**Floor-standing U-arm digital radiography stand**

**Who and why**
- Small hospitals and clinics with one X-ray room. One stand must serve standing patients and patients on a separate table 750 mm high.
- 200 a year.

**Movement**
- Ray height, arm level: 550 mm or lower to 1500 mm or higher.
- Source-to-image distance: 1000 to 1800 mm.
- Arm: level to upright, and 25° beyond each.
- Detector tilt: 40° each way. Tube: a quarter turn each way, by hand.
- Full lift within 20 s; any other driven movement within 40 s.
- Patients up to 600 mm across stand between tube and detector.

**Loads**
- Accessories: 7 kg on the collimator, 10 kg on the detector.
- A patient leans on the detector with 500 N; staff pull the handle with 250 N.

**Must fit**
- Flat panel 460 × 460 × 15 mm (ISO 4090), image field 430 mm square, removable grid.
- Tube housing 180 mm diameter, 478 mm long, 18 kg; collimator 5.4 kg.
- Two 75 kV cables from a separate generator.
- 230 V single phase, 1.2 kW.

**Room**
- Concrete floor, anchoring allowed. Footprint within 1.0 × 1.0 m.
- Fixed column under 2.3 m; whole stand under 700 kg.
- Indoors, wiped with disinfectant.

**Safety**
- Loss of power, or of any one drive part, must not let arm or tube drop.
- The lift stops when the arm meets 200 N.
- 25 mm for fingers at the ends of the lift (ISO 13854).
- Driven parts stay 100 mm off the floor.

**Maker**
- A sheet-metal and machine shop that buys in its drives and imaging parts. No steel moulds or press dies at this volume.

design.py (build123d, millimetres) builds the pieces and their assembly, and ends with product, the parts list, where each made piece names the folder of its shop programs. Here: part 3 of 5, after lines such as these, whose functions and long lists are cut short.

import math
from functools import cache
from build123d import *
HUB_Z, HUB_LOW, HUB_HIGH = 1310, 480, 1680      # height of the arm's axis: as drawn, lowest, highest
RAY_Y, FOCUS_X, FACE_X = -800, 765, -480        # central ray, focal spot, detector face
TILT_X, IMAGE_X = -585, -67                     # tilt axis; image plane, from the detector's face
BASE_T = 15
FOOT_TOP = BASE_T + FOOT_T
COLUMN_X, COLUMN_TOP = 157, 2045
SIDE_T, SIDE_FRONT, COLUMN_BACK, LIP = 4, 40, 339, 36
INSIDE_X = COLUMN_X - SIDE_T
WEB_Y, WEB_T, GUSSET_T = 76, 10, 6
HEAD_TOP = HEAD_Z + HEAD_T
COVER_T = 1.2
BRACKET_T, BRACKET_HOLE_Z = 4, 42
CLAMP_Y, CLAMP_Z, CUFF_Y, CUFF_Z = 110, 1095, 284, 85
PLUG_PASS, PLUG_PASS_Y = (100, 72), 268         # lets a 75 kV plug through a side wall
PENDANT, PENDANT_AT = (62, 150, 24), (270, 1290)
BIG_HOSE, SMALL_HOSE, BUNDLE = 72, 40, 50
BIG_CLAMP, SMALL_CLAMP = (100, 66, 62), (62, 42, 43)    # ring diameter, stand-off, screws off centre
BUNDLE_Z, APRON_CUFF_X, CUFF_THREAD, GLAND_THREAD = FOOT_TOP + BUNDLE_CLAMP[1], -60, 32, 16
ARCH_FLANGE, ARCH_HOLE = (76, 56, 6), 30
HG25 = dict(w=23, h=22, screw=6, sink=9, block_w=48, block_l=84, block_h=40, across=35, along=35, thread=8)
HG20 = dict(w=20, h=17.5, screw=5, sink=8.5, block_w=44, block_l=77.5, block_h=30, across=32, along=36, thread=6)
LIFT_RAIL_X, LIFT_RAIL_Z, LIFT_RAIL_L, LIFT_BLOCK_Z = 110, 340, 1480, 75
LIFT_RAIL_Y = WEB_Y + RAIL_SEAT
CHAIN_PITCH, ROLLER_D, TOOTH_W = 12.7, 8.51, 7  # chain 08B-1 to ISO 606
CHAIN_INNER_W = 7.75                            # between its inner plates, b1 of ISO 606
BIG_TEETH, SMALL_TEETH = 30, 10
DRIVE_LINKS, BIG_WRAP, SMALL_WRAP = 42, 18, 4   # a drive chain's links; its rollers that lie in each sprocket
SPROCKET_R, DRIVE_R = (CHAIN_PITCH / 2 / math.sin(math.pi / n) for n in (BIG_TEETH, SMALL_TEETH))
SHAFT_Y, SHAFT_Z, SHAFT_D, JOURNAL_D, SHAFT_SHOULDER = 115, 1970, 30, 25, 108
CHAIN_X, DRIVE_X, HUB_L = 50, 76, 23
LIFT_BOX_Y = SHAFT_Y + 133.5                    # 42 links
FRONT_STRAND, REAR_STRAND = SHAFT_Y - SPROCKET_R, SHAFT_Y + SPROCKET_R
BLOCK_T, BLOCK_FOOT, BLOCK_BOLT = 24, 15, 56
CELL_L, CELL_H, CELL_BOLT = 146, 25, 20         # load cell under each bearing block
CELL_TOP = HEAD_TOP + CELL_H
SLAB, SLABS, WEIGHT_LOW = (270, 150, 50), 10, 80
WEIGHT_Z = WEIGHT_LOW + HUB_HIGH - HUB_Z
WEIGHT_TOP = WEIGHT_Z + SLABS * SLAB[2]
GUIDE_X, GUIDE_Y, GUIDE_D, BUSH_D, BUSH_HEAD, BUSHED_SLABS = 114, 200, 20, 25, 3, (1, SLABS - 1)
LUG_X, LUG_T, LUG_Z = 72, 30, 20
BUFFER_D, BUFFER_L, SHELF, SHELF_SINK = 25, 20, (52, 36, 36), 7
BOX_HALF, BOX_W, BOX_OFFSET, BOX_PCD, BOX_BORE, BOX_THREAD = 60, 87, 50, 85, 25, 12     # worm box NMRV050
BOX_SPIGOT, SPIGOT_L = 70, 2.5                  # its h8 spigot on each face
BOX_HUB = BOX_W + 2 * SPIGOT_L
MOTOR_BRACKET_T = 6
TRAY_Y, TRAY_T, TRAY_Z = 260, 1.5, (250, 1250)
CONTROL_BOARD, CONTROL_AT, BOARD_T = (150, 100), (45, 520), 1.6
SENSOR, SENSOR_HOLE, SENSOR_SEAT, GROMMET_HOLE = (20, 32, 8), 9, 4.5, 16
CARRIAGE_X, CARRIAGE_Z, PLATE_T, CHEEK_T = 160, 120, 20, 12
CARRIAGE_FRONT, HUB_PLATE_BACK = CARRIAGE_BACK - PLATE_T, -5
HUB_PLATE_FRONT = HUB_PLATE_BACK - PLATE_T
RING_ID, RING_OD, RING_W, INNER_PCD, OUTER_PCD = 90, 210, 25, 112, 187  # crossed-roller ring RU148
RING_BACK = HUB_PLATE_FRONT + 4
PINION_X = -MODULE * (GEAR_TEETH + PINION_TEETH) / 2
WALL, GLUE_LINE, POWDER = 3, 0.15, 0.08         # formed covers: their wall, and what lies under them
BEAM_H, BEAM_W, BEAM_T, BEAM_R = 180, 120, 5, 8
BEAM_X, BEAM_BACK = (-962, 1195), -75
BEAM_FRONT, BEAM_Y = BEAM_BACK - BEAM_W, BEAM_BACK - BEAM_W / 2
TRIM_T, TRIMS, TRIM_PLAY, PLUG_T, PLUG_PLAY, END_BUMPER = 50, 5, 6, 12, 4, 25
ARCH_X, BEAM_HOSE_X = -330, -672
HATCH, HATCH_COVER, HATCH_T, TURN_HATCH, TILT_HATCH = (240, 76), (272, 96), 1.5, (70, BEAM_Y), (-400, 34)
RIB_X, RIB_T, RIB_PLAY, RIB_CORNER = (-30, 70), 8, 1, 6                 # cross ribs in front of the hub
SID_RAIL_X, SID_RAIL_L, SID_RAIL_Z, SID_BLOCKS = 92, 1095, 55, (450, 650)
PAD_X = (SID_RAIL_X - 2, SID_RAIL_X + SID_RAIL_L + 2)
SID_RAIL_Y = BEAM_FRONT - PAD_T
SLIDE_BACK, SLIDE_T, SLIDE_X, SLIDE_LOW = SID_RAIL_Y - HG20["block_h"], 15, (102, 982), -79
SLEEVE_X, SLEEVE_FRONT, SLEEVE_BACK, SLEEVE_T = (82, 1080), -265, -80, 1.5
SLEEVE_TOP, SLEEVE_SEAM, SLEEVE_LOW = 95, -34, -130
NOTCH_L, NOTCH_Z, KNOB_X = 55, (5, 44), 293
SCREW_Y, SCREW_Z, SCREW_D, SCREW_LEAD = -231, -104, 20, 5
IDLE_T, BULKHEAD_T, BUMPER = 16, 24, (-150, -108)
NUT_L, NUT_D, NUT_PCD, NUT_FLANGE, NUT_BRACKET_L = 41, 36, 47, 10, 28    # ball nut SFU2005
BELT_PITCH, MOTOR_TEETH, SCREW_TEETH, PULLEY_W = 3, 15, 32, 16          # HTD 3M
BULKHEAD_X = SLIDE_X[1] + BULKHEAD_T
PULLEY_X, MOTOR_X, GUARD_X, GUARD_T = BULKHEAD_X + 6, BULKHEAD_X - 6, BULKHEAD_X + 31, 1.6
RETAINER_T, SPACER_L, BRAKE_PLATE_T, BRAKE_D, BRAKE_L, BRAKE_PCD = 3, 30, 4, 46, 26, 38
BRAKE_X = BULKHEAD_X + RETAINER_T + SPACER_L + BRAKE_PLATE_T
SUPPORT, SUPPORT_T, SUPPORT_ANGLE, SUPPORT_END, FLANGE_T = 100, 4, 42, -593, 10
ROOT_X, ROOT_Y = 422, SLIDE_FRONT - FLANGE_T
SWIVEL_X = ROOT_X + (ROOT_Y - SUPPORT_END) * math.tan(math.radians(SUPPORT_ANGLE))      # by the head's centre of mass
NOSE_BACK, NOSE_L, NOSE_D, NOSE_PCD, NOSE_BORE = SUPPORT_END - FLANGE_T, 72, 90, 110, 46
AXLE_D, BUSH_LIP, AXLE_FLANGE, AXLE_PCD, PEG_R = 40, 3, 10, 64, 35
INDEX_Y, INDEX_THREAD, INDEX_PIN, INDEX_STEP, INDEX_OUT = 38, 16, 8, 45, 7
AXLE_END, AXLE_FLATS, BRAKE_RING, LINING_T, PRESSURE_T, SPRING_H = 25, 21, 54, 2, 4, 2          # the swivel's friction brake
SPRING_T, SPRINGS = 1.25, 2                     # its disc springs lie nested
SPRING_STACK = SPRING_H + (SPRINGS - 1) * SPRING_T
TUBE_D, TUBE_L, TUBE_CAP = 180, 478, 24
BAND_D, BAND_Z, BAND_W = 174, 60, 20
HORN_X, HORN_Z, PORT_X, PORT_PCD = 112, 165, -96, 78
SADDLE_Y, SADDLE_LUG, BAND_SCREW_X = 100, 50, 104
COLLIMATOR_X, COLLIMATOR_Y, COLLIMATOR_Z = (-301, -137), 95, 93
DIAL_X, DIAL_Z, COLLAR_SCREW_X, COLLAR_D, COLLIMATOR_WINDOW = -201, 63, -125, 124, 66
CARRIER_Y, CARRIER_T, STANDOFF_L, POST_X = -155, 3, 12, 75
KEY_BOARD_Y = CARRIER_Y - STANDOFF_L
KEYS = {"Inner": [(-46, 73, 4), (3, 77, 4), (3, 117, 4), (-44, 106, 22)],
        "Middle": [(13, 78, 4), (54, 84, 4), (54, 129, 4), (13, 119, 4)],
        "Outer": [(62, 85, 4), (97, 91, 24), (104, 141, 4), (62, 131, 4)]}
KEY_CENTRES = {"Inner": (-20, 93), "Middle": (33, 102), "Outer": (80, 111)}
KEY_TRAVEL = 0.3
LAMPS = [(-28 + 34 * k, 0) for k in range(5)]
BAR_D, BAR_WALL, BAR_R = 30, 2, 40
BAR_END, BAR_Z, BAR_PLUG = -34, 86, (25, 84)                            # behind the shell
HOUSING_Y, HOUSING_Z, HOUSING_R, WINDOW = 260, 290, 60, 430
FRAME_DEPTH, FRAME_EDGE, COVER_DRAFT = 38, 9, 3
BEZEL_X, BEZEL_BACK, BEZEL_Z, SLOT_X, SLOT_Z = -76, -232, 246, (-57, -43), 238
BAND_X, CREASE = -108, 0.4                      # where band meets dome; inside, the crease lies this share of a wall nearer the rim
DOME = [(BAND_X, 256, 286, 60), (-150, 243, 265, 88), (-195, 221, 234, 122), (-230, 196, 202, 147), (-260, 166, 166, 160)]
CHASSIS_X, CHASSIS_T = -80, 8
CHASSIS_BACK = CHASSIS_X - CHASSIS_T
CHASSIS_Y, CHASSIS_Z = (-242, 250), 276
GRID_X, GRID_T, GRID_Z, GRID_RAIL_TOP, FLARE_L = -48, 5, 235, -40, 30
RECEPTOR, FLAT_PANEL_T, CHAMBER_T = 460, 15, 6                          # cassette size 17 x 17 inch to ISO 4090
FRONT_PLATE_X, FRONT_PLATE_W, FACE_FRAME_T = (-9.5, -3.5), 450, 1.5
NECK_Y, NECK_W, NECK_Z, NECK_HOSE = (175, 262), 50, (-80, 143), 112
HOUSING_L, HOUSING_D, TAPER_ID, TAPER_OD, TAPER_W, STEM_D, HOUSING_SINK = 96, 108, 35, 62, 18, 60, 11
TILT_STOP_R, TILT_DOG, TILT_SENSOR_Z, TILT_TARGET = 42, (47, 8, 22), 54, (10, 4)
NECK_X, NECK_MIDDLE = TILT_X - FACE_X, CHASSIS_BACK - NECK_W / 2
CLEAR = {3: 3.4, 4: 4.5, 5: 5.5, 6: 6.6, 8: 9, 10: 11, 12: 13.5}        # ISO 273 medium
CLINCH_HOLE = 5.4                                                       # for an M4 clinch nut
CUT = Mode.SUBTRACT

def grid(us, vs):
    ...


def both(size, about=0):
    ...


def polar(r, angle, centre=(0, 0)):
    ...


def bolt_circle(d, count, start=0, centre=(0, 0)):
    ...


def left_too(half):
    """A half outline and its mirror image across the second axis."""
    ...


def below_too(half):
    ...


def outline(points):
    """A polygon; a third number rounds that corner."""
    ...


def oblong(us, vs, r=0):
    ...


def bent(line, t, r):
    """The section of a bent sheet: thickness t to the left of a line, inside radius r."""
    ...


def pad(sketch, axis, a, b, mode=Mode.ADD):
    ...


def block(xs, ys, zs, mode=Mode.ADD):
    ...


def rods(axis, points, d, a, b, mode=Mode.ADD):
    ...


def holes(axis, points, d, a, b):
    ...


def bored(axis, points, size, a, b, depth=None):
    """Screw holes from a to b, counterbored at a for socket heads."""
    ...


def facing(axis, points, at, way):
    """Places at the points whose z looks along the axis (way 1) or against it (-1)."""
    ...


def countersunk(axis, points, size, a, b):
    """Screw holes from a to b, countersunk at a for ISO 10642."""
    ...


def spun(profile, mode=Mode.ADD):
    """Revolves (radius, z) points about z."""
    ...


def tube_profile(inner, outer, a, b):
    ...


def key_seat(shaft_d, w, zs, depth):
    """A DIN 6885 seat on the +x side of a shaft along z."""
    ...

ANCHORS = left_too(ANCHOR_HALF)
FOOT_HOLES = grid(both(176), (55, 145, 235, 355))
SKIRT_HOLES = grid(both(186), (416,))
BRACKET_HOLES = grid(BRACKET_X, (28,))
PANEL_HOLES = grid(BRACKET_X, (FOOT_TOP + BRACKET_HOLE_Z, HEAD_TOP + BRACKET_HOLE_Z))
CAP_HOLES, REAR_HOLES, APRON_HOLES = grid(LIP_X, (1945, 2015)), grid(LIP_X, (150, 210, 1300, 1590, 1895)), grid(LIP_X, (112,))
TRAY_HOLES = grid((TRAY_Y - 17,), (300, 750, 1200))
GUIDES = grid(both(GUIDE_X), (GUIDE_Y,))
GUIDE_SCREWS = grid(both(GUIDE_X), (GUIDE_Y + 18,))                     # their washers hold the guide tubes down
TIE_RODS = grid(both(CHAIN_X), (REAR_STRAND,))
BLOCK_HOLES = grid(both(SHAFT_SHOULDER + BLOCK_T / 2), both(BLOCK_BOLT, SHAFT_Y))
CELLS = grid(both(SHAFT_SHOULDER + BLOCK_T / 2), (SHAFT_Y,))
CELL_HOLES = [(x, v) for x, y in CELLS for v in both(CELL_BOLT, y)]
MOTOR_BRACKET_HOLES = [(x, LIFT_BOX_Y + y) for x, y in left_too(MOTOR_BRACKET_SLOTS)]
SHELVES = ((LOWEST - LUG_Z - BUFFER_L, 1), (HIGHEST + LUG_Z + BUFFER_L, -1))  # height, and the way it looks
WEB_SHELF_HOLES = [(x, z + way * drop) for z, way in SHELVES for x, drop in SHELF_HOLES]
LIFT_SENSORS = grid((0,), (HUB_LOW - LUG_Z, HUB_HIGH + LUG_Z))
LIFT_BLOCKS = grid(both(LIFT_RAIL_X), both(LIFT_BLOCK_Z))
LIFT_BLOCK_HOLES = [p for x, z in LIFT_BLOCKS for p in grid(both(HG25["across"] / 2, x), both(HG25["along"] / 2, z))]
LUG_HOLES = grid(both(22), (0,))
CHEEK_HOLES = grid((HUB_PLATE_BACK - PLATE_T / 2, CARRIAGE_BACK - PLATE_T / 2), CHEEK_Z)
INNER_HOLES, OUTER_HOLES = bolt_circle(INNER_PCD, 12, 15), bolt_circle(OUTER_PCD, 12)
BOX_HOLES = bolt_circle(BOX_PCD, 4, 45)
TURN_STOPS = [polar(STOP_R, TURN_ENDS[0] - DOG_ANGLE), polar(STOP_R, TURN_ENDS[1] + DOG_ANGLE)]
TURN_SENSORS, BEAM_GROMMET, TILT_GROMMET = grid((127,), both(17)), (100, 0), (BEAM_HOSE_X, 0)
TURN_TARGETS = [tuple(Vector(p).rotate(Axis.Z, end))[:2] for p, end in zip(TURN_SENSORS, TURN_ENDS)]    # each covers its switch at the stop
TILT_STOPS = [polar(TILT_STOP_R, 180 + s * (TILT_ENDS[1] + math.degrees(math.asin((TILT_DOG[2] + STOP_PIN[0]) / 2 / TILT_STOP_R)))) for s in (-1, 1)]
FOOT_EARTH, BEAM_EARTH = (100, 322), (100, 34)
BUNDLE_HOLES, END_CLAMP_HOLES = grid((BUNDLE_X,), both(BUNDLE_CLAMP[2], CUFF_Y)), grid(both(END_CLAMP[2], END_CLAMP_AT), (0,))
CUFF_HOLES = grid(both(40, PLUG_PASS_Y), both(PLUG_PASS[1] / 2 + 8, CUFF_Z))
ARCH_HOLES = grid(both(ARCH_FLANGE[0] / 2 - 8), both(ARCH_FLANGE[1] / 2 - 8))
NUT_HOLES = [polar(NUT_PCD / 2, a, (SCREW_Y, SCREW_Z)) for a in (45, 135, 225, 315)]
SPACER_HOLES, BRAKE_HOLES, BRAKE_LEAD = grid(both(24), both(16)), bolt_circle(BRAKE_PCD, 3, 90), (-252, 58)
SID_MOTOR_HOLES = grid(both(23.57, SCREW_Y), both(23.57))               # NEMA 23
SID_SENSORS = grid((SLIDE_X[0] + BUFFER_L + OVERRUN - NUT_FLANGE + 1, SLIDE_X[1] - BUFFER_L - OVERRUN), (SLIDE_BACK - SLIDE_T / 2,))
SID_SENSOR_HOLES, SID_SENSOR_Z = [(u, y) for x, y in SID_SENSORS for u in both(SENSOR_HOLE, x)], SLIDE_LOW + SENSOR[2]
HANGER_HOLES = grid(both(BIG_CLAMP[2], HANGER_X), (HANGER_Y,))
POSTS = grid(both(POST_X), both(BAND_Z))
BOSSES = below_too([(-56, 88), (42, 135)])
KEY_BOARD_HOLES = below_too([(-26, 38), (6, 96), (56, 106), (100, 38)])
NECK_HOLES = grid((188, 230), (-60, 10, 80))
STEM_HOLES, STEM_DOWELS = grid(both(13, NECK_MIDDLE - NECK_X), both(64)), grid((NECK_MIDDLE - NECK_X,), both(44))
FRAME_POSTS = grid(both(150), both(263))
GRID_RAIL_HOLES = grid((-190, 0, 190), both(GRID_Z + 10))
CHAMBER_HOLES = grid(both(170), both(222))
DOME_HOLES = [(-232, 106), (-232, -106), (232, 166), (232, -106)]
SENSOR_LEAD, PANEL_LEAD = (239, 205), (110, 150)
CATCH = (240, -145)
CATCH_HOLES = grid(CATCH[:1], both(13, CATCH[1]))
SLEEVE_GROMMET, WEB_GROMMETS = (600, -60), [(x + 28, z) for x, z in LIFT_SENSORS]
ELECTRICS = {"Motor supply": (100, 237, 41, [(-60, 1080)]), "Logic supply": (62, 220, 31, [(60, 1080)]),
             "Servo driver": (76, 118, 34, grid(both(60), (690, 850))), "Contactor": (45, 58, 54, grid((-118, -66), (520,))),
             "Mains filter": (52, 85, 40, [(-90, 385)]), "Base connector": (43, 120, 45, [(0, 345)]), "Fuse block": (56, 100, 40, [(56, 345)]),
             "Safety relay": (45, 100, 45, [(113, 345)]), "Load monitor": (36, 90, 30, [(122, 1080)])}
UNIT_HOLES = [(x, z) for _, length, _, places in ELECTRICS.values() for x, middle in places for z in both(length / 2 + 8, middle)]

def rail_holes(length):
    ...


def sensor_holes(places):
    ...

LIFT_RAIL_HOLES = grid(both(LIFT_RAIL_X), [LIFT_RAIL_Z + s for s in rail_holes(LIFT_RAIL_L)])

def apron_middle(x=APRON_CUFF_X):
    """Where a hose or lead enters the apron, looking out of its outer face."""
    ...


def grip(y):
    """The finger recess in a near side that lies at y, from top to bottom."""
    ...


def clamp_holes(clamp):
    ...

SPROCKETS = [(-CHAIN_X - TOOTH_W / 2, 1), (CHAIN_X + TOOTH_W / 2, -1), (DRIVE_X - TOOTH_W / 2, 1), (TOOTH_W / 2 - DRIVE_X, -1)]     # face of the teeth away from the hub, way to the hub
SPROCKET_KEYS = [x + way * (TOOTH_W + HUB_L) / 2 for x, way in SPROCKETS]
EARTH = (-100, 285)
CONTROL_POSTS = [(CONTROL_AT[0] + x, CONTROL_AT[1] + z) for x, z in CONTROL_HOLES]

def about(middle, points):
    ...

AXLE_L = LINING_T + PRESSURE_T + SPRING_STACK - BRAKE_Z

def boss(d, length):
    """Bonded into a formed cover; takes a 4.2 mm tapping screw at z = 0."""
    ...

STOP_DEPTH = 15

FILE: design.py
@cache
def make_chassis():
    """A closed steel plate: it backs the flat panel, spreads its heat and stops the beam."""
    front, back = CHASSIS_X, CHASSIS_BACK
    with BuildPart() as part:
        pad(oblong(CHASSIS_Y, both(CHASSIS_Z), 50), "x", back, front)
        countersunk("x", NECK_HOLES, 8, front, back)
        holes("x", GRID_RAIL_HOLES + CHAMBER_HOLES + DOME_HOLES + CATCH_HOLES, 4, back, front)
        holes("x", FRAME_POSTS, CLEAR[4], back, front)
        holes("x", [SENSOR_LEAD], 10, back, front)
        holes("x", [PANEL_LEAD], 20, back, front)
    return part.part


GRID_RAIL_Y, GRID_RAIL_Z, GROOVE_Z = -BEZEL_BACK - 1, (RECEPTOR / 2 + 0.5, GRID_Z + 18.5), GRID_Z + 0.5


def grid_groove(past=0):
    """Its mouths flare wider than the bezel's slot, and lead the grid in."""
    (x0, x1), (m0, m1) = both(GRID_T / 2 + 0.3, GRID_X), (SLOT_X[0] - 0.5, SLOT_X[1] + 0.5)
    ends = [GRID_RAIL_Y - FLARE_L, GRID_RAIL_Y - 1, GRID_RAIL_Y + past]
    return outline(below_too([*zip((x1, m1, m1), ends), *zip((m0, m0, x0), ends[::-1])]))


@cache
def make_grid_rail():
    with BuildPart() as part:
        block((CHASSIS_X, GRID_RAIL_TOP), both(GRID_RAIL_Y), GRID_RAIL_Z)
        pad(grid_groove(), "z", GRID_RAIL_Z[0], GROOVE_Z, CUT)
        holes("x", GRID_RAIL_HOLES, CLEAR[4], CHASSIS_X, 0)
    return part.part

@cache
def make_face_frame():
    """Carries the front plate along all four edges, and stands on the grid rails."""
    face, t, half = FRONT_PLATE_X[0] - GLUE_LINE, FACE_FRAME_T, FRONT_PLATE_W / 2
    leg, foot, side = half + 9, GRID_RAIL_TOP + t, half + 4
    with BuildPart() as part:
        pad(bent(below_too([(foot, -GRID_RAIL_Z[1]), (foot, -leg), (face, -leg)]), t, t), "y", *both(half - 2))
        pad(bent(below_too([(face - 24, -side), (face, -side)]), t, t), "z", *both(half + 2))
        pad(oblong(both(WINDOW / 2 + 1), both(WINDOW / 2 + 1), 4), "x", face - t, face, CUT)
        holes("x", GRID_RAIL_HOLES, CLEAR[4], GRID_RAIL_TOP, foot)
    return part.part


@cache
def make_frame_post():
    with BuildPart() as part:
        boss(14, -WALL - CHASSIS_X)
    return part.part


@cache
def make_dome_lug():
    """Bonded to the dome's band; its origin is on its screw, at the chassis."""
    y, rim = abs(DOME_HOLES[0][0]), (-FRAME_DEPTH - 0.5 + WALL, HOUSING_Y - WALL)
    wall = lambda x: rim[1] + (DOME[0][1] - WALL - rim[1]) * (CHASSIS_BACK + x - rim[0]) / (BAND_X + CREASE * WALL - rim[0]) - y - 0.05
    with BuildPart() as part:
        pad(outline([(0, -8), (0, wall(0)), (-18, wall(-18)), (-18, 13), (-10, 7), (-10, -8)]), "z", *both(12))
        holes("x", [(0, 0)], CLEAR[4], -10, 0)
    return part.part


@cache
def make_front_plate():
    with BuildPart() as part:
        pad(oblong(both(FRONT_PLATE_W / 2), both(FRONT_PLATE_W / 2), 8), "x", *FRONT_PLATE_X)
    return part.part


# ================================================================ Standard parts
CAP_HEADS = {3: (5.5, 2.5), 4: (7, 3), 5: (8.5, 4), 6: (10, 5), 8: (13, 6), 10: (16, 8), 12: (18, 10)}     # diameter, key
BUTTON_HEADS = {3: (5.7, 2), 4: (7.6, 2.5), 5: (9.5, 3), 6: (10.5, 4), 8: (14, 5)}


@cache
def screw(name):
    """A screw by its standard's name; the origin is where the head bears, the shank points to -z."""
    kind, size = name.split()
    d, length = map(float, size.lstrip("M").split("x"))
    tip = [(0, -length), (d / 2 - 0.1 * d, -length), (d / 2, -length + 0.1 * d)]
    with BuildPart() as part:
        if kind == "ISO4762":
            (head, key), top = CAP_HEADS[d], d
            spun([*tip, (d / 2, 0), (head / 2, 0), (head / 2, 0.9 * d), (head / 2 - 0.1 * d, d), (0, d)])
        elif kind == "ISO7380":
            (head, key), top = BUTTON_HEADS[d], 0.55 * d
            spun([*tip, (d / 2, 0), (head / 2, 0), (head / 2, 0.08 * d), (0.36 * head, 0.4 * d), (0.62 * key, top), (0, top)])
        elif kind == "ISO10642":
            key, top = BUTTON_HEADS[d][1], 0
            spun([*tip, (d / 2, -0.62 * d), (1.12 * d, 0), (0, 0)])
        elif kind == "TAPPING":
            key, top = 0.55 * d, 0.8 * d
            spun([(0, -length), (0.1 * d, -length), (d / 2, 0.8 * d - length), (d / 2, 0), (0.95 * d, 0), (0.95 * d, 0.45 * d), (0.6 * d, top), (0, top)])
        else:
            key, top = d / 2 * (kind == "ISO4026"), 0
            spun([*tip, (d / 2, 0), (0, 0)])
        if key:
            pad(hexagon(key), "z", top - 0.4 * d, top, CUT)
    return part.part


def hexagon(across):
    return outline(bolt_circle(across / math.cos(math.pi / 6), 6))


@cache
def nut(d, across, height):
    with BuildPart() as part:
        pad(hexagon(across), "z", 0, height)
        holes("z", [(0, 0)], d, 0, height)
    return part.part


@cache
def ring(inner, outer, height):
    """A washer, a standoff, or one ring of a ball bearing."""
    with BuildPart() as part:
        spun(tube_profile(inner, outer, 0, height))
    return part.part


@cache
def turned(*profile):
    with BuildPart() as part:
        spun(profile)
    return part.part


@cache
def parallel_key(w, h, length):
    """DIN 6885 A, lying along z, on its seat's floor at x = 0."""
    with BuildPart() as part:
        pad(oblong(both(w / 2), both(length / 2), w / 2), "x", 0, h)
    return part.part


@cache
def make_anchor():
    """M12 sleeve anchor with its washer and thin nut."""
    with BuildPart() as part:
        spun([(0, -BASE_T), (7, -BASE_T), (7, 0), (19, 0), (19, 3), (6, 3), (6, 14), (5, 15), (0, 15)])
        pad(hexagon(19), "z", 3, 11)
    return part.part


def rail_section(size, play=0):
    w, h = size["w"] / 2 + play, size["h"]
    return outline(left_too([(w, -play), (w, 0.3 * h), (w - 3, 0.45 * h), (w - 3, 0.6 * h), (w, 0.75 * h), (w, h - 1 + play), (w - 1, h + play)]))


def rail(size, length):
    """Lies along z with its foot on y = 0."""
    pad(rail_section(size), "z", 0, length)
    spots = grid((0,), rail_holes(length))
    holes("y", spots, size["screw"] + 1, 0, size["h"])
    holes("y", spots, 1.9 * size["screw"], size["h"] - size["sink"], size["h"])


def block_holes(size):
    return grid(both(size["across"] / 2), both(size["along"] / 2))


def rail_block(size):
    w, top, half = size["block_w"] / 2, size["block_h"], size["block_l"] / 2
    block(both(w), (5, top), both(half - 13))
    block(both(w - 1), (5, top - 1), both(half))
    pad(rail_section(size, 0.03), "z", -half, half, CUT)
    holes("y", block_holes(size), size["screw"], top - size["thread"], top)


@cache
def make_lift_rail():
    with BuildPart() as part:
        rail(HG25, LIFT_RAIL_L)
    return part.part


@cache
def make_lift_block():
    with BuildPart() as part:
        rail_block(HG25)
    return part.part


@cache
def make_sid_rail():
    with BuildPart() as part:
        rail(HG20, SID_RAIL_L)
    return part.part


@cache
def make_sid_block():
    with BuildPart() as part:
        rail_block(HG20)
    return part.part


WORM_WHEEL = below_too([(0, BOX_HUB / 2), (20, BOX_HUB / 2), (20, 10), (38, 10)])
MOTOR_FACE = BOX_HALF + 20


@cache
def make_worm_box():
    """NMRV050: output along z, worm along x; its fins are left off."""
    with BuildPart() as part:
        pad(oblong(both(BOX_HALF), (-BOX_HALF, BOX_OFFSET + 34), 10), "z", *both(BOX_W / 2 - 4))
        rods("z", [(0, 0)], 104, *both(BOX_W / 2))
        rods("z", [(0, 0)], BOX_SPIGOT - 0.02, *both(BOX_HUB / 2))
        pad(oblong(both(33, BOX_OFFSET), both(33), 8), "x", BOX_HALF, MOTOR_FACE)
        spun([(r and r + 0.03, z + math.copysign(0.03, z)) for r, z in WORM_WHEEL], CUT)
        for side in (-1, 1):
            holes("z", BOX_HOLES, 8, side * BOX_W / 2, side * (BOX_W / 2 - BOX_THREAD))
    return part.part


@cache
def make_hollow_output():
    with BuildPart() as part:
        spun(WORM_WHEEL)
        holes("z", [(0, 0)], BOX_BORE, *both(BOX_HUB / 2))
        block((0, 15.8), both(4), both(BOX_HUB / 2), CUT)
    return part.part


DRIVE_KEY = DRIVE_X + TOOTH_W / 2 - 12.5


@cache
def make_solid_output():
    """With its double plug-in shaft, both ends turned to 16; drawn as one."""
    with BuildPart() as part:
        spun(WORM_WHEEL)
        rods("z", [(0, 0)], 15.98, *both(DRIVE_X + 5))
        for z in both(DRIVE_KEY):
            key_seat(16, 5, both(11, z), 3)
    return part.part


@cache
def make_servo(planetary, length):
    """A 60 mm servo motor on the worm box's flange, behind a planetary stage of that length."""
    start, middle = MOTOR_FACE + planetary, BOX_OFFSET
    with BuildPart() as part:
        rods("x", [(middle, 0)], 60, MOTOR_FACE, start + 1)
        pad(oblong(both(30, middle), both(30), 7), "x", start, start + length - 24)
        rods("x", [(middle, 0)], 56, start, start + length)     # encoder
        block((start + length - 52, start + length - 28), both(12, middle), (-44, 0))       # plug
    return part.part


@cache
def make_drive_chain():
    """08B-1, 42 links, drawn as its two rows of plates and its rollers; the origin is on the head shaft."""
    reach = LIFT_BOX_Y - SHAFT_Y
    with BuildPart() as part:
        for side in (-1, 1):
            pad(belt_band(SPROCKET_R - 5.5, DRIVE_R - 5.5, reach, 11), "z", side * CHAIN_INNER_W / 2, side * 7)
        big = [polar(SPROCKET_R, 180 - (k + 0.5) * 360 / BIG_TEETH) for k in range(BIG_WRAP // 2)]
        small = [polar(DRIVE_R, (k + 0.5) * 360 / SMALL_TEETH, (reach, 0)) for k in range(SMALL_WRAP // 2)]
        links = (DRIVE_LINKS - BIG_WRAP - SMALL_WRAP) // 2 + 1
        run = [tuple(a + (b - a) * k / links for a, b in zip(big[-1], small[-1])) for k in range(1, links)]
        rods("z", below_too(big + run + small), ROLLER_D, *both(7))
    return part.part


def belt_loop(r, small_r, reach):
    """A closed line round two wheels, the small one at x = reach."""
    slope = math.degrees(math.asin((r - small_r) / reach))
    a, b = ([polar(radius, angle, centre) for angle in angles]
            for radius, centre, angles in ((r, (0, 0), (90 - slope, 180, slope - 90)), (small_r, (reach, 0), (slope - 90, 0, 90 - slope))))
    return Wire([Edge.make_three_point_arc(*a), Edge.make_line(a[2], b[0]), Edge.make_three_point_arc(*b), Edge.make_line(b[2], a[0])])


def belt_band(r, small_r, reach, t):
    return Face(belt_loop(r + t, small_r + t, reach), [belt_loop(r, small_r, reach)])


ANCHOR_PIN = 43


@cache
def make_chain_anchor():
    with BuildPart() as part:
        pad(hexagon(19), "z", 0, 33)
        pad(oblong(both(6), (33, ANCHOR_PIN + 6), 3), "x", *both(3.7))
        holes("x", [(0, ANCHOR_PIN)], 4.5, *both(5))
        holes("z", [(0, 0)], 12, 0, 26)
    return part.part


@cache
def make_load_cell():
    """Lies under a bearing block; its flexures are left off."""
    with BuildPart() as part:
        block(both(BLOCK_T / 2), both(CELL_L / 2), (0, CELL_H))
        bored("z", grid((0,), both(CELL_BOLT)), 8, CELL_H, 0)
        holes("z", grid((0,), both(BLOCK_BOLT)), 10, CELL_H - 15, CELL_H)
    return part.part


@cache
def make_end_bumper():
    with BuildPart() as part:
        pad(oblong((BEAM_FRONT, BEAM_BACK), both(BEAM_H / 2), BEAM_R), "x", BEAM_X[1], BEAM_X[1] + END_BUMPER)
        fillet(part.faces().sort_by(Axis.X)[-1].edges(), 6)
    return part.part


@cache
def make_pendant():
    """A hand control with a pair of keys for each driven axis and a stop button; z stands off the wall."""
    w, length, h = PENDANT
    with BuildPart() as part:
        pad(oblong(both(w / 2), both(length / 2), 14), "z", 0, h)
        fillet(part.faces().sort_by(Axis.Z)[-1].edges(), 5)
        holes("z", grid(both(13), range(-52, 15, 22)), 17, h - 1, h)
        with Locations((0, 49, h)):
            add(turned((0, 0), (8, 0), (8, 6), (14, 8), (14, 14, 3), (0, 15)))
    return part.part


def make_buffer():
    return turned((0, -10), (3, -10), (3, 0), (BUFFER_D / 2, 0), (BUFFER_D / 2, BUFFER_L, 2), (0, BUFFER_L))


@cache
def make_limit_switch():
    with BuildPart() as part:
        pad(oblong(both(SENSOR[0] / 2), both(SENSOR[1] / 2), 2), "z", 0, SENSOR[2])
        holes("z", sensor_holes([(0, 0)]), CLEAR[3], 0, SENSOR[2])
        holes("z", sensor_holes([(0, 0)]), 6.2, SENSOR_SEAT, SENSOR[2])
    return part.part


def make_barrel_switch():
    return turned((0, 0), (4, 0), (4, 45), (0, 45))


def make_grommet(wall):
    r = GROMMET_HOLE / 2
    return turned((5.5, 2), (r + 2, 2), (r + 2, 0), (r, 0), (r, -wall), (r + 1, -wall), (r, -wall - 2), (5.5, -wall - 2))


@cache
def make_tray_unit(name):
    w, length, h, _ = ELECTRICS[name]
    with BuildPart() as part:
        pad(oblong(both(min(w / 2, 20)), both(length / 2 + 14), 3), "z", 0, 2)
        pad(oblong(both(w / 2), both(length / 2), 2), "z", 0, h)
        block(both(w / 2 - 4), (length / 2 - 14, length / 2), (h - 12, h), CUT)
        holes("z", grid((0,), both(length / 2 + 8)), CLEAR[4], 0, 2)
    return part.part


@cache
def make_hose_clamp(bore, clamp, foot=0):
    """z stands off the wall, the hose runs along y, and foot turns the screws; drawn shut, without hinge and latch."""
    outer, off, ear = clamp
    with BuildPart() as part:
        pad(oblong(both(ear + 9), both(15), 6).rotate(Axis.Z, foot), "z", 0, 6)
        block(both(outer / 4), both(15), (0, off))
        rods("y", [(0, off)], outer, *both(15))
        holes("y", [(0, off)], bore, *both(15))
        holes("z", bolt_circle(2 * ear, 2, foot), CLEAR[4], 0, 6)
    return part.part


def make_hose_cuff():
    r = SMALL_HOSE / 2
    return turned((13.5, -10), (CUFF_THREAD / 2, -10), (CUFF_THREAD / 2, 0), (r + 6, 0), (r + 6, 7), (r + 4, 8), (r + 4, 15), (r + 1, 15), (r + 1, 3), (13.5, 3))


@cache
def make_flange_cuff():
    """Its two halves close round hose and cables; drawn as one."""
    r, screws = BIG_HOSE / 2, about((-CUFF_Y, -CUFF_Z), CUFF_HOLES)
    with BuildPart() as part:
        pad(oblong(both(PLUG_PASS[0] / 2 + 6, PLUG_PASS_Y - CUFF_Y), both(PLUG_PASS[1] / 2 + 15), 8), "z", 0, 5)
        spun([(0, 0), (r + 5, 0), (r + 5, 18), (0, 18)])
        holes("z", [(0, 0)], BIG_HOSE + 2, 3, 18)
        holes("z", [(0, 0)], 56, 0, 3)
        holes("z", screws, CLEAR[4], 0, 5)
    return part.part


@cache
def make_arch_flange():
    w, depth, t = ARCH_FLANGE
    with BuildPart() as part:
        pad(oblong(both(w / 2), both(depth / 2), 6), "z", 0, t)
        rods("z", [(0, 0)], SMALL_HOSE + 10, t, 14)
        rods("z", [(0, 0)], ARCH_HOLE - 0.4, -BEAM_T - 2, 0)        # lines the hole in the beam
        holes("z", [(0, 0)], SMALL_HOSE + 2, 3, 14)
        holes("z", [(0, 0)], ARCH_HOLE - 5, -BEAM_T - 2, 3)
        holes("z", ARCH_HOLES, CLEAR[5], 0, t)
    return part.part


@cache
def make_gland():
    with BuildPart() as part:
        spun([(4, -8), (GLAND_THREAD / 2, -8), (GLAND_THREAD / 2, 0), (7.6, 0), (7.6, 5.5), (10.6, 5.5), (10.6, 20), (7.6, 25), (4, 25)])
        pad(hexagon(19), "z", 0, 3.5)
        holes("z", [(0, 0)], 8, -8, 25)
    return part.part


def make_clinch_nut():
    return turned((2, -0.9), (CLINCH_HOLE / 2, -0.9), (CLINCH_HOLE / 2, 0), (3.95, 0), (3.95, 2), (2, 2))


def make_pin(d, length):
    return turned((0, 0), (0.4 * d, 0), (d / 2, 0.1 * d), (d / 2, length - 0.1 * d), (0.4 * d, length), (0, length))


@cache
def make_ring_lug():
    with BuildPart() as part:
        pad(oblong((-4.5, 18), both(4.5), 4.5), "z", 0, 0.8)
        block((8, 14), both(2.5), (0, 5))
        holes("z", [(0, 0)], 4.3, 0, 0.8)
    return part.part


RACE = 69.3


@cache
def make_inner_ring():
    with BuildPart() as part:
        spun([(RING_ID / 2, 0), (RACE, 0), (RACE, 6), (RACE + 6.5, RING_W / 2), (RACE, RING_W - 6), (RACE, RING_W), (RING_ID / 2, RING_W)])
        holes("z", INNER_HOLES, CLEAR[8], 0, RING_W)
        holes("z", INNER_HOLES, 14, 0, 9)
    return part.part


@cache
def make_outer_ring():
    r = RACE + 0.03
    with BuildPart() as part:
        spun([(RING_OD / 2, 0), (r, 0), (r, 6), (r + 6.5, RING_W / 2), (r, RING_W - 6), (r, RING_W), (RING_OD / 2, RING_W)])
        holes("z", OUTER_HOLES, CLEAR[8], 0, RING_W)
    return part.part


def make_taper_cone():
    """Its wide end is at z = 0."""
    return turned((TAPER_ID / 2, 0), (27, 0), (22.5, TAPER_W), (TAPER_ID / 2, TAPER_W))


def make_taper_cup():
    return turned((26.03, 4), (TAPER_OD / 2, 4), (TAPER_OD / 2, TAPER_W), (22.53, TAPER_W))


SCREW_KEY = PULLEY_X + PULLEY_W / 2 - 2


def flatted(play=0):
    """The section of an 8 mm shaft with a flat on its +y side."""
    with BuildSketch() as sketch:
        Circle(4 + play)
        add(oblong(both(5), (SHAFT_FLAT + play, 5)), mode=CUT)
    return sketch.face()


SHAFT_FLAT, BRAKE_HUB = 3.5, (BRAKE_X + 1, BRAKE_X + 11)


@cache
def make_ball_screw():
    """z is the arm's x; its ends are turned for the bearings, the pulley, an M12 x 1 nut and the brake's hub."""
    x0, shoulder, end = SLIDE_X[0], BULKHEAD_X - 18, PULLEY_X + PULLEY_W + 9
    with BuildPart() as part:
        spun([(0, x0 - 12), (7, x0 - 12), (7.5, x0 - 11.5), (7.5, x0), (SCREW_D / 2, x0), (SCREW_D / 2, shoulder), (7.5, shoulder), (7.5, BULKHEAD_X - 0.5), (6, BULKHEAD_X - 0.5), (6, end), (0, end)])
        key_seat(12, 4, both(7, SCREW_KEY), 2.5)
        pad(flatted(), "z", end, BRAKE_HUB[1] + 4)
    return part.part


@cache
def make_screw_brake():
    """z runs from its plate."""
    with BuildPart() as part:
        spun([(8.03, 0), (BRAKE_D / 2, 0), (BRAKE_D / 2, BRAKE_L), (5, BRAKE_L), (5, 11.03), (14.03, 11.03), (14.03, 0.97), (8.03, 0.97)])
        holes("z", BRAKE_HOLES, CLEAR[3], 0, BRAKE_L)
    return part.part


@cache
def make_brake_rotor():
    with BuildPart() as part:
        rods("z", [(0, 0)], 28, *BRAKE_HUB)
        pad(flatted(0.01), "z", *BRAKE_HUB, CUT)
    return part.part


@cache
def make_ball_nut():
    with BuildPart() as part:
        rods("z", [(0, 0)], 58, -NUT_FLANGE, 0)
        block(both(30), both(22), (-NUT_FLANGE, 0), Mode.INTERSECT)
        rods("z", [(0, 0)], NUT_D - 0.03, 0, NUT_L)
        holes("z", [(0, 0)], SCREW_D + 0.06, -NUT_FLANGE, NUT_L)
        holes("z", [(y - SCREW_Y, z - SCREW_Z) for y, z in NUT_HOLES], CLEAR[6], -NUT_FLANGE, 0)
    return part.part


def pulley_r(teeth):
    return teeth * BELT_PITCH / 2 / math.pi - 0.38


def pulley(teeth, hub_d, hub_l, bore):
    rods("z", [(0, 0)], 2 * pulley_r(teeth), 0, PULLEY_W)
    holes("z", bolt_circle(2 * pulley_r(teeth) - 0.6, teeth), 1.8, 0, PULLEY_W)
    rods("z", [(0, 0)], hub_d, -hub_l, 0)
    holes("z", [(0, 0)], bore, -hub_l, PULLEY_W)


@cache
def make_screw_pulley():
    with BuildPart() as part:
        pulley(SCREW_TEETH, 20, PULLEY_X - BULKHEAD_X, 12.02)
        block((0, 7.8), both(2), (BULKHEAD_X - PULLEY_X, PULLEY_W), CUT)
    return part.part


@cache
def make_motor_pulley():
    with BuildPart() as part:
        pulley(MOTOR_TEETH, 18, 8, 8.02)
        spun(tube_profile(8.02, 18, PULLEY_W, PULLEY_W + 1))    # flange
        holes("y", [(0, -4)], 4, 0, 10)
    return part.part


@cache
def make_sid_belt():
    with BuildPart() as part:
        pad(belt_band(pulley_r(SCREW_TEETH), pulley_r(MOTOR_TEETH), -SCREW_Z, 1.2), "z", 0.5, PULLEY_W - 0.5)
    return part.part


SID_ROTOR = [(0, -100), (12, -100), (12, -20), (4, -20), (4, 29), (0, 29)]


@cache
def make_sid_motor():
    with BuildPart() as part:
        pad(oblong(both(28.5), both(28.5), 4), "z", -118, 0)
        rods("z", [(0, 0)], 52, -138, -118)
        rods("z", [(0, 0)], 38.1, 0, 1.6)
        spun([(r and r + 0.03, z + (0.03 if z > -100 else -0.03)) for r, z in SID_ROTOR], CUT)
        holes("z", [(y - SCREW_Y, z) for y, z in SID_MOTOR_HOLES], 4, -12, 0)
    return part.part


@cache
def make_sid_rotor():
    with BuildPart() as part:
        spun(SID_ROTOR)
        block(both(5), (SHAFT_FLAT, 5), (3, SID_ROTOR[-1][1]), CUT)
    return part.part


def make_knob(d, stem):
    """A round knob on a threaded stem."""
    return turned((0, -stem), (d / 2, -stem), (d / 2, 0), (9, 0), (9, 8), (17.5, 11, 4), (17.5, 26, 8), (0, 28))


PLUNGER_THREAD, PLUNGER_TOP = 24, 16


@cache
def make_index_body():
    """The origin is under its hexagon."""
    with BuildPart() as part:
        rods("z", [(0, 0)], INDEX_THREAD, -PLUNGER_THREAD, PLUNGER_TOP)
        pad(hexagon(19), "z", 0, 6)
        holes("z", [(0, 0)], INDEX_PIN, -PLUNGER_THREAD, PLUNGER_TOP)
    return part.part


def make_index_pin():
    """Its spring pushes the tapered tip home as soon as a hole comes by."""
    r, tip, top = INDEX_PIN / 2 - 0.03, -PLUNGER_THREAD - INDEX_OUT, PLUNGER_TOP
    return turned((0, tip), (r - 1, tip), (r, tip + 2.5), (r, top), (9, top), (9, top + 8), (15.5, top + 11, 3), (15.5, top + 20, 5), (0, top + 22))


def make_disc_spring():
    """Pressed from 2.85 to its fitted height; its rim is at z = 0."""
    return turned((25, 0), (25, SPRING_T), (12.7, SPRING_H), (12.7, SPRING_H - SPRING_T))


@cache
def make_cable_plug():
    """A 75 kV elbow plug; the cable leaves along y. The thread of its ring is left off."""
    with BuildPart() as part:
        spun([(0, -50), (19.9, -50), (19.9, 0), (33, 0), (33, 12), (19, 14), (19, 46, 10), (0, 46)])
        rods("y", [(0, 30)], 28, 0, 60)
    return part.part


def make_stop_button():
    """The origin is on the tab's outer face."""
    return turned((0, -42), (7.5, -42), (7.5, -14), (8, -14), (8, 0), (11, 0), (11, 27), (7, 28), (7, 36), (14, 38), (14, 45, 3), (0, 47))


@cache
def make_key_switch():
    with BuildPart() as part:
        block(both(6), both(6), (0, 3.5))
        holes("z", [(0, 0)], 7.06, 1.5 - KEY_TRAVEL, 3.5)
    return part.part


@cache
def make_key_plunger():
    with BuildPart() as part:
        rods("z", [(0, 0)], 7, 1.5, 4.3)
        block(both(1.9), both(1.9), (4.3, 7.3))
    return part.part


def make_lamp():
    return turned((0, 0), (3.5, 0), (3.5, 9), (2.5, 9), (2.5, 18, 2.4), (0, 18))


@cache
def make_receptor(x, t):
    """The flat panel, or the chamber in front of it; four screws pass through their borders."""
    with BuildPart() as part:
        pad(oblong(both(RECEPTOR / 2), both(RECEPTOR / 2), 5), "x", x, x + t)
        holes("x", CHAMBER_HOLES, CLEAR[4], x, x + t)
    return part.part


@cache
def make_grid():
    """It stands off the middle of its handle, so that it doesn't go home the wrong way round; a tab with a bead lies in the finger recess."""
    near, far, edge, handle = -HOUSING_Y, CATCH[0] - 6, GRID_Z - 2, both(6.4, sum(SLOT_X) / 2)
    with BuildPart() as part:
        pad(outline(below_too([(far, GRID_Z - 4), (far - 16, GRID_Z), (BEZEL_BACK, GRID_Z)])), "x", *both(GRID_T / 2, GRID_X))
        pad(outline([(BEZEL_BACK, edge), (near, edge), *grip(near), (near, -edge), (BEZEL_BACK, -edge)]), "x", *handle)
        block(both(2, sum(handle) / 2), (near, BEZEL_BACK), both(50))
        pad(oblong(handle, (near, near + 5), 2), "z", *both(50))
    return part.part


@cache
def make_grid_catch():
    with BuildPart() as part:
        block((CHASSIS_X, GRID_X + 5), both(6, CATCH[0]), both(20, CATCH[1]))
        holes("x", CATCH_HOLES, CLEAR[4], CHASSIS_X, 0)
    return part.part


@cache
def make_lock_nut():
    with BuildPart() as part:
        spun(tube_profile(TAPER_ID, 52, 0, 8))
        with PolarLocations(26, 4):
            Box(4, 5, 16, mode=CUT)
    return part.part


# ================================================================ Places
FLOOR, ARM, HEAD, DETECTOR = Location(), Pos(0, 0, HUB_Z), Pos(FOCUS_X, RAY_Y, HUB_Z), Pos(FACE_X, RAY_Y, HUB_Z)
ALONG_BEAM = Plane((0, 0, 0), x_dir=(0, 0, 1), z_dir=(1, 0, 0)).location
HALF_TURN, FLIPPED, END_FOR_END = Rot(0, 0, 180), Rot(180, 0, 0), Rot(0, 180, 0)


def on(frame, axis, points, at, way):
    return [frame * place for place in facing(axis, points, at, way)]


def one(frame, axis, point, at, way):
    return on(frame, axis, [point], at, way)[0]


def each_side(frame, axis, points, at):
    return on(frame, axis, points, at, 1) + on(frame, axis, points, -at, -1)


SHAFT = one(FLOOR, "x", (SHAFT_Y, SHAFT_Z), 0, 1)
LIFT_BOX = one(FLOOR, "x", (LIFT_BOX_Y, SHAFT_Z), 0, 1) * Rot(0, 0, -90)
LIFT_OUTPUT = LIFT_BOX * Rot(0, 0, 180 / SMALL_TEETH)       # its teeth stand in step with the chains' rollers
DRIVE_SPROCKET = LIFT_OUTPUT * Pos(0, 0, DRIVE_X + TOOTH_W / 2) * FLIPPED
TURN_BOX = one(ARM, "y", (PINION_X, 0), BEAM_BACK - BEAM_T - BOX_W / 2, 1)
TILT_BOX = one(ARM, "y", (TILT_X, 0), BEAM_FRONT + BEAM_T + BOX_W / 2, -1)
PINION, PINION_NUT = (TURN_BOX * Pos(0, 0, s * BOX_HUB / 2) * HALF_TURN for s in (1, -1))
RING, HUB = one(ARM, "y", (0, 0), RING_BACK, -1), one(ARM, "y", (0, 0), BEAM_BACK, 1)
BALL_SCREW, SID_MOTOR = one(ARM, "x", (SCREW_Y, SCREW_Z), 0, 1), one(ARM, "x", (SCREW_Y, 0), MOTOR_X, 1)
MOTOR_PULLEY = SID_MOTOR * Pos(0, 0, PULLEY_X - MOTOR_X)
NOSE = one(ARM, "y", (SWIVEL_X, 0), NOSE_BACK, -1)
AXLE = NOSE * Pos(0, 0, NOSE_L + BUSH_LIP)
TILT_AXLE = one(ARM, "y", (TILT_X, 0), BEAM_FRONT, -1)
KNOB_LIFT, LOCK_STEM, WASHER_T, SWITCH_GAP, TARGET_L = 2, 75, 1.6, 1, 30
LOCK_KNOB = one(ARM, "y", (KNOB_X, SLEEVE_SEAM), BEAM_FRONT - KNOB_LIFT - LOCK_STEM, -1)
INDEX = one(NOSE, "y", (0, INDEX_Y), NOSE_D / 2, 1)
ARCH, GLAND = one(ARM, "z", (ARCH_X, BEAM_Y), BEAM_H / 2, 1), apron_middle(-APRON_CUFF_X)
SUPPORT_AT = ARM * Pos(ROOT_X, ROOT_Y, 0) * Rot(0, 0, SUPPORT_ANGLE - 90)
NUT_H, SHORT_STANDOFF = 10.8, 10
BOARD_Y = TRAY_Y - TRAY_T + SHORT_STANDOFF
KEY_FACE = KEY_BOARD_Y - BOARD_T
KEY_SIDES = {"Upper": 1, "Lower": -1}
KEY_NAMES = [f"{side} {which.lower()} key" for side in KEY_SIDES for which in KEYS]
CHAIN_ENDS = grid(both(CHAIN_X), (FRONT_STRAND,))

AT = {
    # column
    "Floor anchor": on(FLOOR, "z", ANCHORS, BASE_T, 1),
    "Gusset": [Pos(x, WEB_Y, FOOT_TOP) for x in both(LIFT_RAIL_X)],
    "Panel bracket": [Pos(0, 0, z) for z in (FOOT_TOP, HEAD_TOP)],
    "Lift rail": [Pos(x, LIFT_RAIL_Y, LIFT_RAIL_Z) * HALF_TURN for x in both(LIFT_RAIL_X)],
    "Buffer shelf": [Pos(0, WEB_Y, z) * Rot(0, 90 - 90 * way, 0) for z, way in SHELVES],
    "Lift buffer": [one(FLOOR, "z", (0, FRONT_STRAND - 2), z, way) for z, way in SHELVES],
    "Lift switch": on(FLOOR, "y", LIFT_SENSORS, LIFT_RAIL_Y, -1),
    "Web grommet": on(FLOOR, "y", WEB_GROMMETS, WEB_Y, -1),
    "Guide tube": on(FLOOR, "z", GUIDES, BASE_T, 1),
    "Guide washer": on(FLOOR, "z", GUIDE_SCREWS, HEAD_TOP, 1),
    "Load cell": on(FLOOR, "z", CELLS, HEAD_TOP, 1),
    "Bearing block": [Pos(s * SHAFT_SHOULDER, SHAFT_Y, SHAFT_Z) * Rot(0, 0, 90 - 90 * s) for s in (1, -1)],
    "Shaft bearing": each_side(FLOOR, "x", [(SHAFT_Y, SHAFT_Z)], SHAFT_SHOULDER),
    "Sprocket": [one(FLOOR, "x", (SHAFT_Y, SHAFT_Z), x, way) for x, way in SPROCKETS],
    "Sprocket key": [SHAFT * Pos(SHAFT_D / 2 - 4, 0, x) for x in SPROCKET_KEYS],
    "Motor bracket": [Pos(0, LIFT_BOX_Y, 0) * Rot(0, 0, turn) for turn in (0, 180)],
    "Drive sprocket": [DRIVE_SPROCKET, LIFT_OUTPUT * Pos(0, 0, -DRIVE_X - TOOTH_W / 2)],
    "Drive key": [LIFT_OUTPUT * Pos(5, 0, s * DRIVE_KEY) for s in (1, -1)],
    "Drive chain": [SHAFT * Pos(0, 0, s * DRIVE_X) for s in (1, -1)],
    "Tray nut": on(FLOOR, "y", UNIT_HOLES, TRAY_Y - TRAY_T, -1) + [at for s in (1, -1) for at in on(FLOOR, "x", TRAY_HOLES, s * (INSIDE_X - TRAY_T), -s)],

    "Earth lug": [one(FLOOR, "y", EARTH, TRAY_Y, 1), one(FLOOR, "z", FOOT_EARTH, FOOT_TOP, 1)],
    "Tray standoff": on(FLOOR, "y", CONTROL_POSTS, TRAY_Y - TRAY_T, 1),
    **{name: on(FLOOR, "y", unit[3], TRAY_Y, 1) for name, unit in ELECTRICS.items()},
    # counterweight and carriage
    "Weight slab": [Pos(0, REAR_STRAND, WEIGHT_Z + k * SLAB[2]) for k in range(SLABS)],
    "Guide bush": [at for k in BUSHED_SLABS for at in on(FLOOR, "z", GUIDES, WEIGHT_Z + k * SLAB[2], 1)],
    "Tie nut": on(FLOOR, "z", TIE_RODS, WEIGHT_TOP, 1) + on(FLOOR, "z", TIE_RODS, WEIGHT_Z, -1),
    "Weight anchor": on(FLOOR, "z", TIE_RODS, WEIGHT_TOP + NUT_H, 1),
    "Lift block": [ARM * Pos(x, LIFT_RAIL_Y, z) * HALF_TURN for x, z in LIFT_BLOCKS],
    "Lug nut": on(ARM, "z", CHAIN_ENDS, LUG_Z, 1),
    "Lug anchor": on(ARM, "z", CHAIN_ENDS, LUG_Z + NUT_H, 1),
    "Cheek": [ARM * Pos(s * CARRIAGE_X, 0, 0) * Rot(0, 90 - 90 * s, 0) for s in (1, -1)],
    "Stop pin": on(ARM, "y", TURN_STOPS, BEAM_BACK + 1.5, 1),
    "Target nut": on(ARM, "y", TURN_TARGETS, HUB_PLATE_FRONT, -1),
    # arm and slide
    "Trim weight": [ARM * Pos(k * TRIM_T, 0, 0) for k in range(TRIMS)],
    "End plug": [ARM, ARM * Pos(sum(BEAM_X), 0, 0) * END_FOR_END],
    "Beam rib": [ARM * Pos(x, 0, 0) for x in RIB_X],
    "Rail pad": [ARM, ARM * Pos(sum(PAD_X), 0, 0) * END_FOR_END],
    "Hatch cover": [one(ARM, "z", TURN_HATCH, -BEAM_H / 2, -1), one(ARM, "y", TILT_HATCH, BEAM_BACK, 1)],
    "Beam grommet": [one(ARM, "y", BEAM_GROMMET, BEAM_BACK, 1), one(ARM, "y", TILT_GROMMET, BEAM_FRONT, -1)],
    "Turn switch": on(ARM, "y", TURN_SENSORS, BEAM_BACK, 1),
    "SID rail": [ARM * Pos(SID_RAIL_X, SID_RAIL_Y, z) * ALONG_BEAM for z in both(SID_RAIL_Z)],
    "SID block": [ARM * Pos(x, SID_RAIL_Y, z) * ALONG_BEAM for x, z in grid(SID_BLOCKS, both(SID_RAIL_Z))],
    "SID buffer": [one(ARM, "x", BUMPER, x, way) for x, way in zip(SLIDE_X, (1, -1))],
    "SID switch": [at * Rot(0, 0, 90) for at in on(ARM, "z", SID_SENSORS, SID_SENSOR_Z, -1)],
    "Screw bearing": [BALL_SCREW * Pos(0, 0, SLIDE_X[0] - 9)],
    "Thrust bearing": [BALL_SCREW * Pos(0, 0, x) for x in (BULKHEAD_X - 18, BULKHEAD_X - 9)],
    "Brake spacer": on(BALL_SCREW, "z", SPACER_HOLES, BULKHEAD_X + RETAINER_T, 1),
    "Motor washer": on(ARM, "x", SID_MOTOR_HOLES, BULKHEAD_X, 1),
    "Hanger nut": on(ARM, "z", HANGER_HOLES, SLEEVE_LOW + SLEEVE_T, 1),
    "Swivel bush": [NOSE * Pos(0, 0, NOSE_L), NOSE * FLIPPED],
    "Tilt bearing": [TILT_AXLE * Pos(0, 0, HOUSING_L) * FLIPPED, TILT_AXLE * Pos(0, 0, 12)],
    "Tilt pin": on(TILT_AXLE, "z", TILT_STOPS, HOUSING_L - STOP_DEPTH, 1),
    "Tilt switch": each_side(TILT_AXLE, "y", [(0, TILT_SENSOR_Z)], TAPER_ID / 2 + SWITCH_GAP),
    "Switch nut": each_side(TILT_AXLE, "y", [(0, TILT_SENSOR_Z)], HOUSING_D / 2),
    # tube head
    "Disc spring": [AXLE * Pos(0, 0, SPRING_STACK - k * SPRING_T - AXLE_L) * FLIPPED for k in range(SPRINGS)],
    "Saddle": [HEAD * Pos(0, 0, z) for z in both(BAND_Z)],
    "Ring cap": [HEAD * Pos(0, 0, s * BAND_Z) * Rot(0, 90 - 90 * s, 0) for s in (1, -1)],
    "Tube end": each_side(HEAD, "z", [(0, 0)], TUBE_L / 2 - TUBE_CAP),
    "Cable plug": [at * Rot(0, 0, -90) for at in on(HEAD, "x", grid((0,), both(HORN_Z)), HORN_X, 1)],
    "Collimator knob": on(HEAD, "y", grid((DIAL_X,), both(DIAL_Z)), -COLLIMATOR_Y, -1),
    "Keypad post": on(HEAD, "y", POSTS, -SADDLE_Y, -1),
    "Keypad standoff": on(HEAD, "y", KEY_BOARD_HOLES, CARRIER_Y, -1),
    "Key switch": on(HEAD, "y", [(x, s * z) for s in KEY_SIDES.values() for x, z in KEY_CENTRES.values()], KEY_FACE, -1),
    "Lamp": on(HEAD, "y", LAMPS, KEY_FACE, -1),
    "Shell boss": on(HEAD, "y", BOSSES, CARRIER_Y - CARRIER_T, -1),
    "Bar plug": [HEAD * Pos(BAR_END, CARRIER_Y + BAR_WALL + BAR_PLUG[0] / 2, z) for z in both(BAR_Z)],
    # detector
    "Grid rail": [DETECTOR, DETECTOR * FLIPPED],
    "Stem dowel": on(DETECTOR, "y", about((NECK_X, 0), STEM_DOWELS), NECK_Y[1] - 12, 1),
    "Frame post": on(DETECTOR, "x", FRAME_POSTS, CHASSIS_X, 1),
    "Dome lug": [DETECTOR * Pos(CHASSIS_BACK, y, z) * Rot(180 * (y < 0), 0, 0) for y, z in DOME_HOLES],
}

# Screws that go into metal get medium thread locker; the earth screws sit on masked, bare steel
SCREWS = {
    "frame": {
        "Foot screw": ("ISO4762 M10x20", on(FLOOR, "z", FOOT_HOLES, FOOT_TOP, 1)),
        "Lift rail screw": ("ISO4762 M6x20", on(FLOOR, "y", LIFT_RAIL_HOLES, LIFT_RAIL_Y - HG25["h"] + HG25["sink"], -1)),
        "Shelf screw": ("ISO4762 M6x40", on(FLOOR, "y", WEB_SHELF_HOLES, WEB_Y - SHELF[1] + SHELF_SINK, -1)),
        "Lift switch screw": ("ISO4762 M3x10", on(FLOOR, "y", sensor_holes(LIFT_SENSORS), LIFT_RAIL_Y - SENSOR_SEAT, -1)),
        "Guide screw": ("ISO4762 M6x12", on(FLOOR, "z", GUIDE_SCREWS, HEAD_TOP + 2, 1)),
        "Cell screw": ("ISO4762 M8x25", on(FLOOR, "z", CELL_HOLES, CELL_TOP - 9, 1)),
        "Block screw": ("ISO4762 M10x25", on(FLOOR, "z", BLOCK_HOLES, CELL_TOP + BLOCK_FOOT, 1)),
        "Lift box screw": ("ISO4762 M8x16", each_side(LIFT_BOX, "z", BOX_HOLES, BOX_W / 2 + MOTOR_BRACKET_T)),
        "Motor bracket screw": ("ISO4762 M8x16", on(FLOOR, "z", MOTOR_BRACKET_HOLES, HEAD_TOP + MOTOR_BRACKET_T, 1)),
        "Bracket screw": ("ISO4762 M6x12", [at for z in (FOOT_TOP, HEAD_TOP) for at in on(FLOOR, "z", BRACKET_HOLES, z + BRACKET_T, 1)]),
        "Panel screw": ("ISO7380 M4x6", on(FLOOR, "y", PANEL_HOLES, 0, -1)),
        "Rear screw": ("ISO7380 M4x6", on(FLOOR, "y", CAP_HOLES + REAR_HOLES + APRON_HOLES, COLUMN_BACK + COVER_T, 1)),
        "Skirt screw": ("ISO7380 M5x12", on(FLOOR, "z", SKIRT_HOLES, BASE_T + COVER_T, 1)),
        "Tray screw": ("ISO7380 M4x8", each_side(FLOOR, "x", TRAY_HOLES, COLUMN_X)),
        "Unit screw": ("ISO7380 M4x6", on(FLOOR, "y", UNIT_HOLES, TRAY_Y + 2, 1)),
        "Board screw": ("ISO7380 M3x6", on(FLOOR, "y", CONTROL_POSTS, BOARD_Y + BOARD_T, 1)),
        "Bundle screw": ("ISO4762 M4x12", on(FLOOR, "z", BUNDLE_HOLES, FOOT_TOP + 6, 1)),
        "Foot earth screw": ("ISO7380 M4x8", on(FLOOR, "z", [FOOT_EARTH], FOOT_TOP + 0.8, 1)),
        "Cuff screw": ("ISO7380 M4x10", on(FLOOR, "x", CUFF_HOLES, COLUMN_X + 5, 1)),
        "Right clamp screw": ("ISO4762 M4x10", on(FLOOR, "x", clamp_holes(BIG_CLAMP), COLUMN_X + 6, 1)),
        "Left clamp screw": ("ISO4762 M4x10", on(FLOOR, "x", clamp_holes(SMALL_CLAMP), -COLUMN_X - 6, -1))},
    "head shaft": {"Sprocket screw": ("ISO4026 M6x12", [one(at, "y", (0, TOOTH_W + HUB_L / 2), SHAFT_D / 2 + 12, 1) for at in AT["Sprocket"]])},
    "lift output": {"Drive sprocket screw": ("ISO4026 M5x6", [one(at, "y", (0, TOOTH_W + 10), 14, 1) for at in AT["Drive sprocket"]])},
    "counterweight": {"Tie rod": ("ROD M12x550", on(FLOOR, "z", TIE_RODS, WEIGHT_TOP + 33, 1))},
    "carriage": {
        "Lift block screw": ("ISO4762 M6x20", on(ARM, "y", LIFT_BLOCK_HOLES, CARRIAGE_FRONT + 7, -1)),
        "Lug screw": ("ISO4762 M10x30", on(ARM, "y", LUG_HOLES, CARRIAGE_FRONT + 11, -1)),
        "Chain bolt": ("ISO4762 M12x70", on(ARM, "z", CHAIN_ENDS, -LUG_Z, -1)),
        "Cheek screw": ("ISO10642 M8x30", each_side(ARM, "x", CHEEK_HOLES, CARRIAGE_X + CHEEK_T)),
        "Turn target": ("ISO4762 M10x40", on(ARM, "y", TURN_TARGETS, HUB_PLATE_FRONT - TARGET_L, -1)),
        "Outer ring screw": ("ISO4762 M8x45", on(ARM, "y", OUTER_HOLES, HUB_PLATE_BACK - 9, 1))},
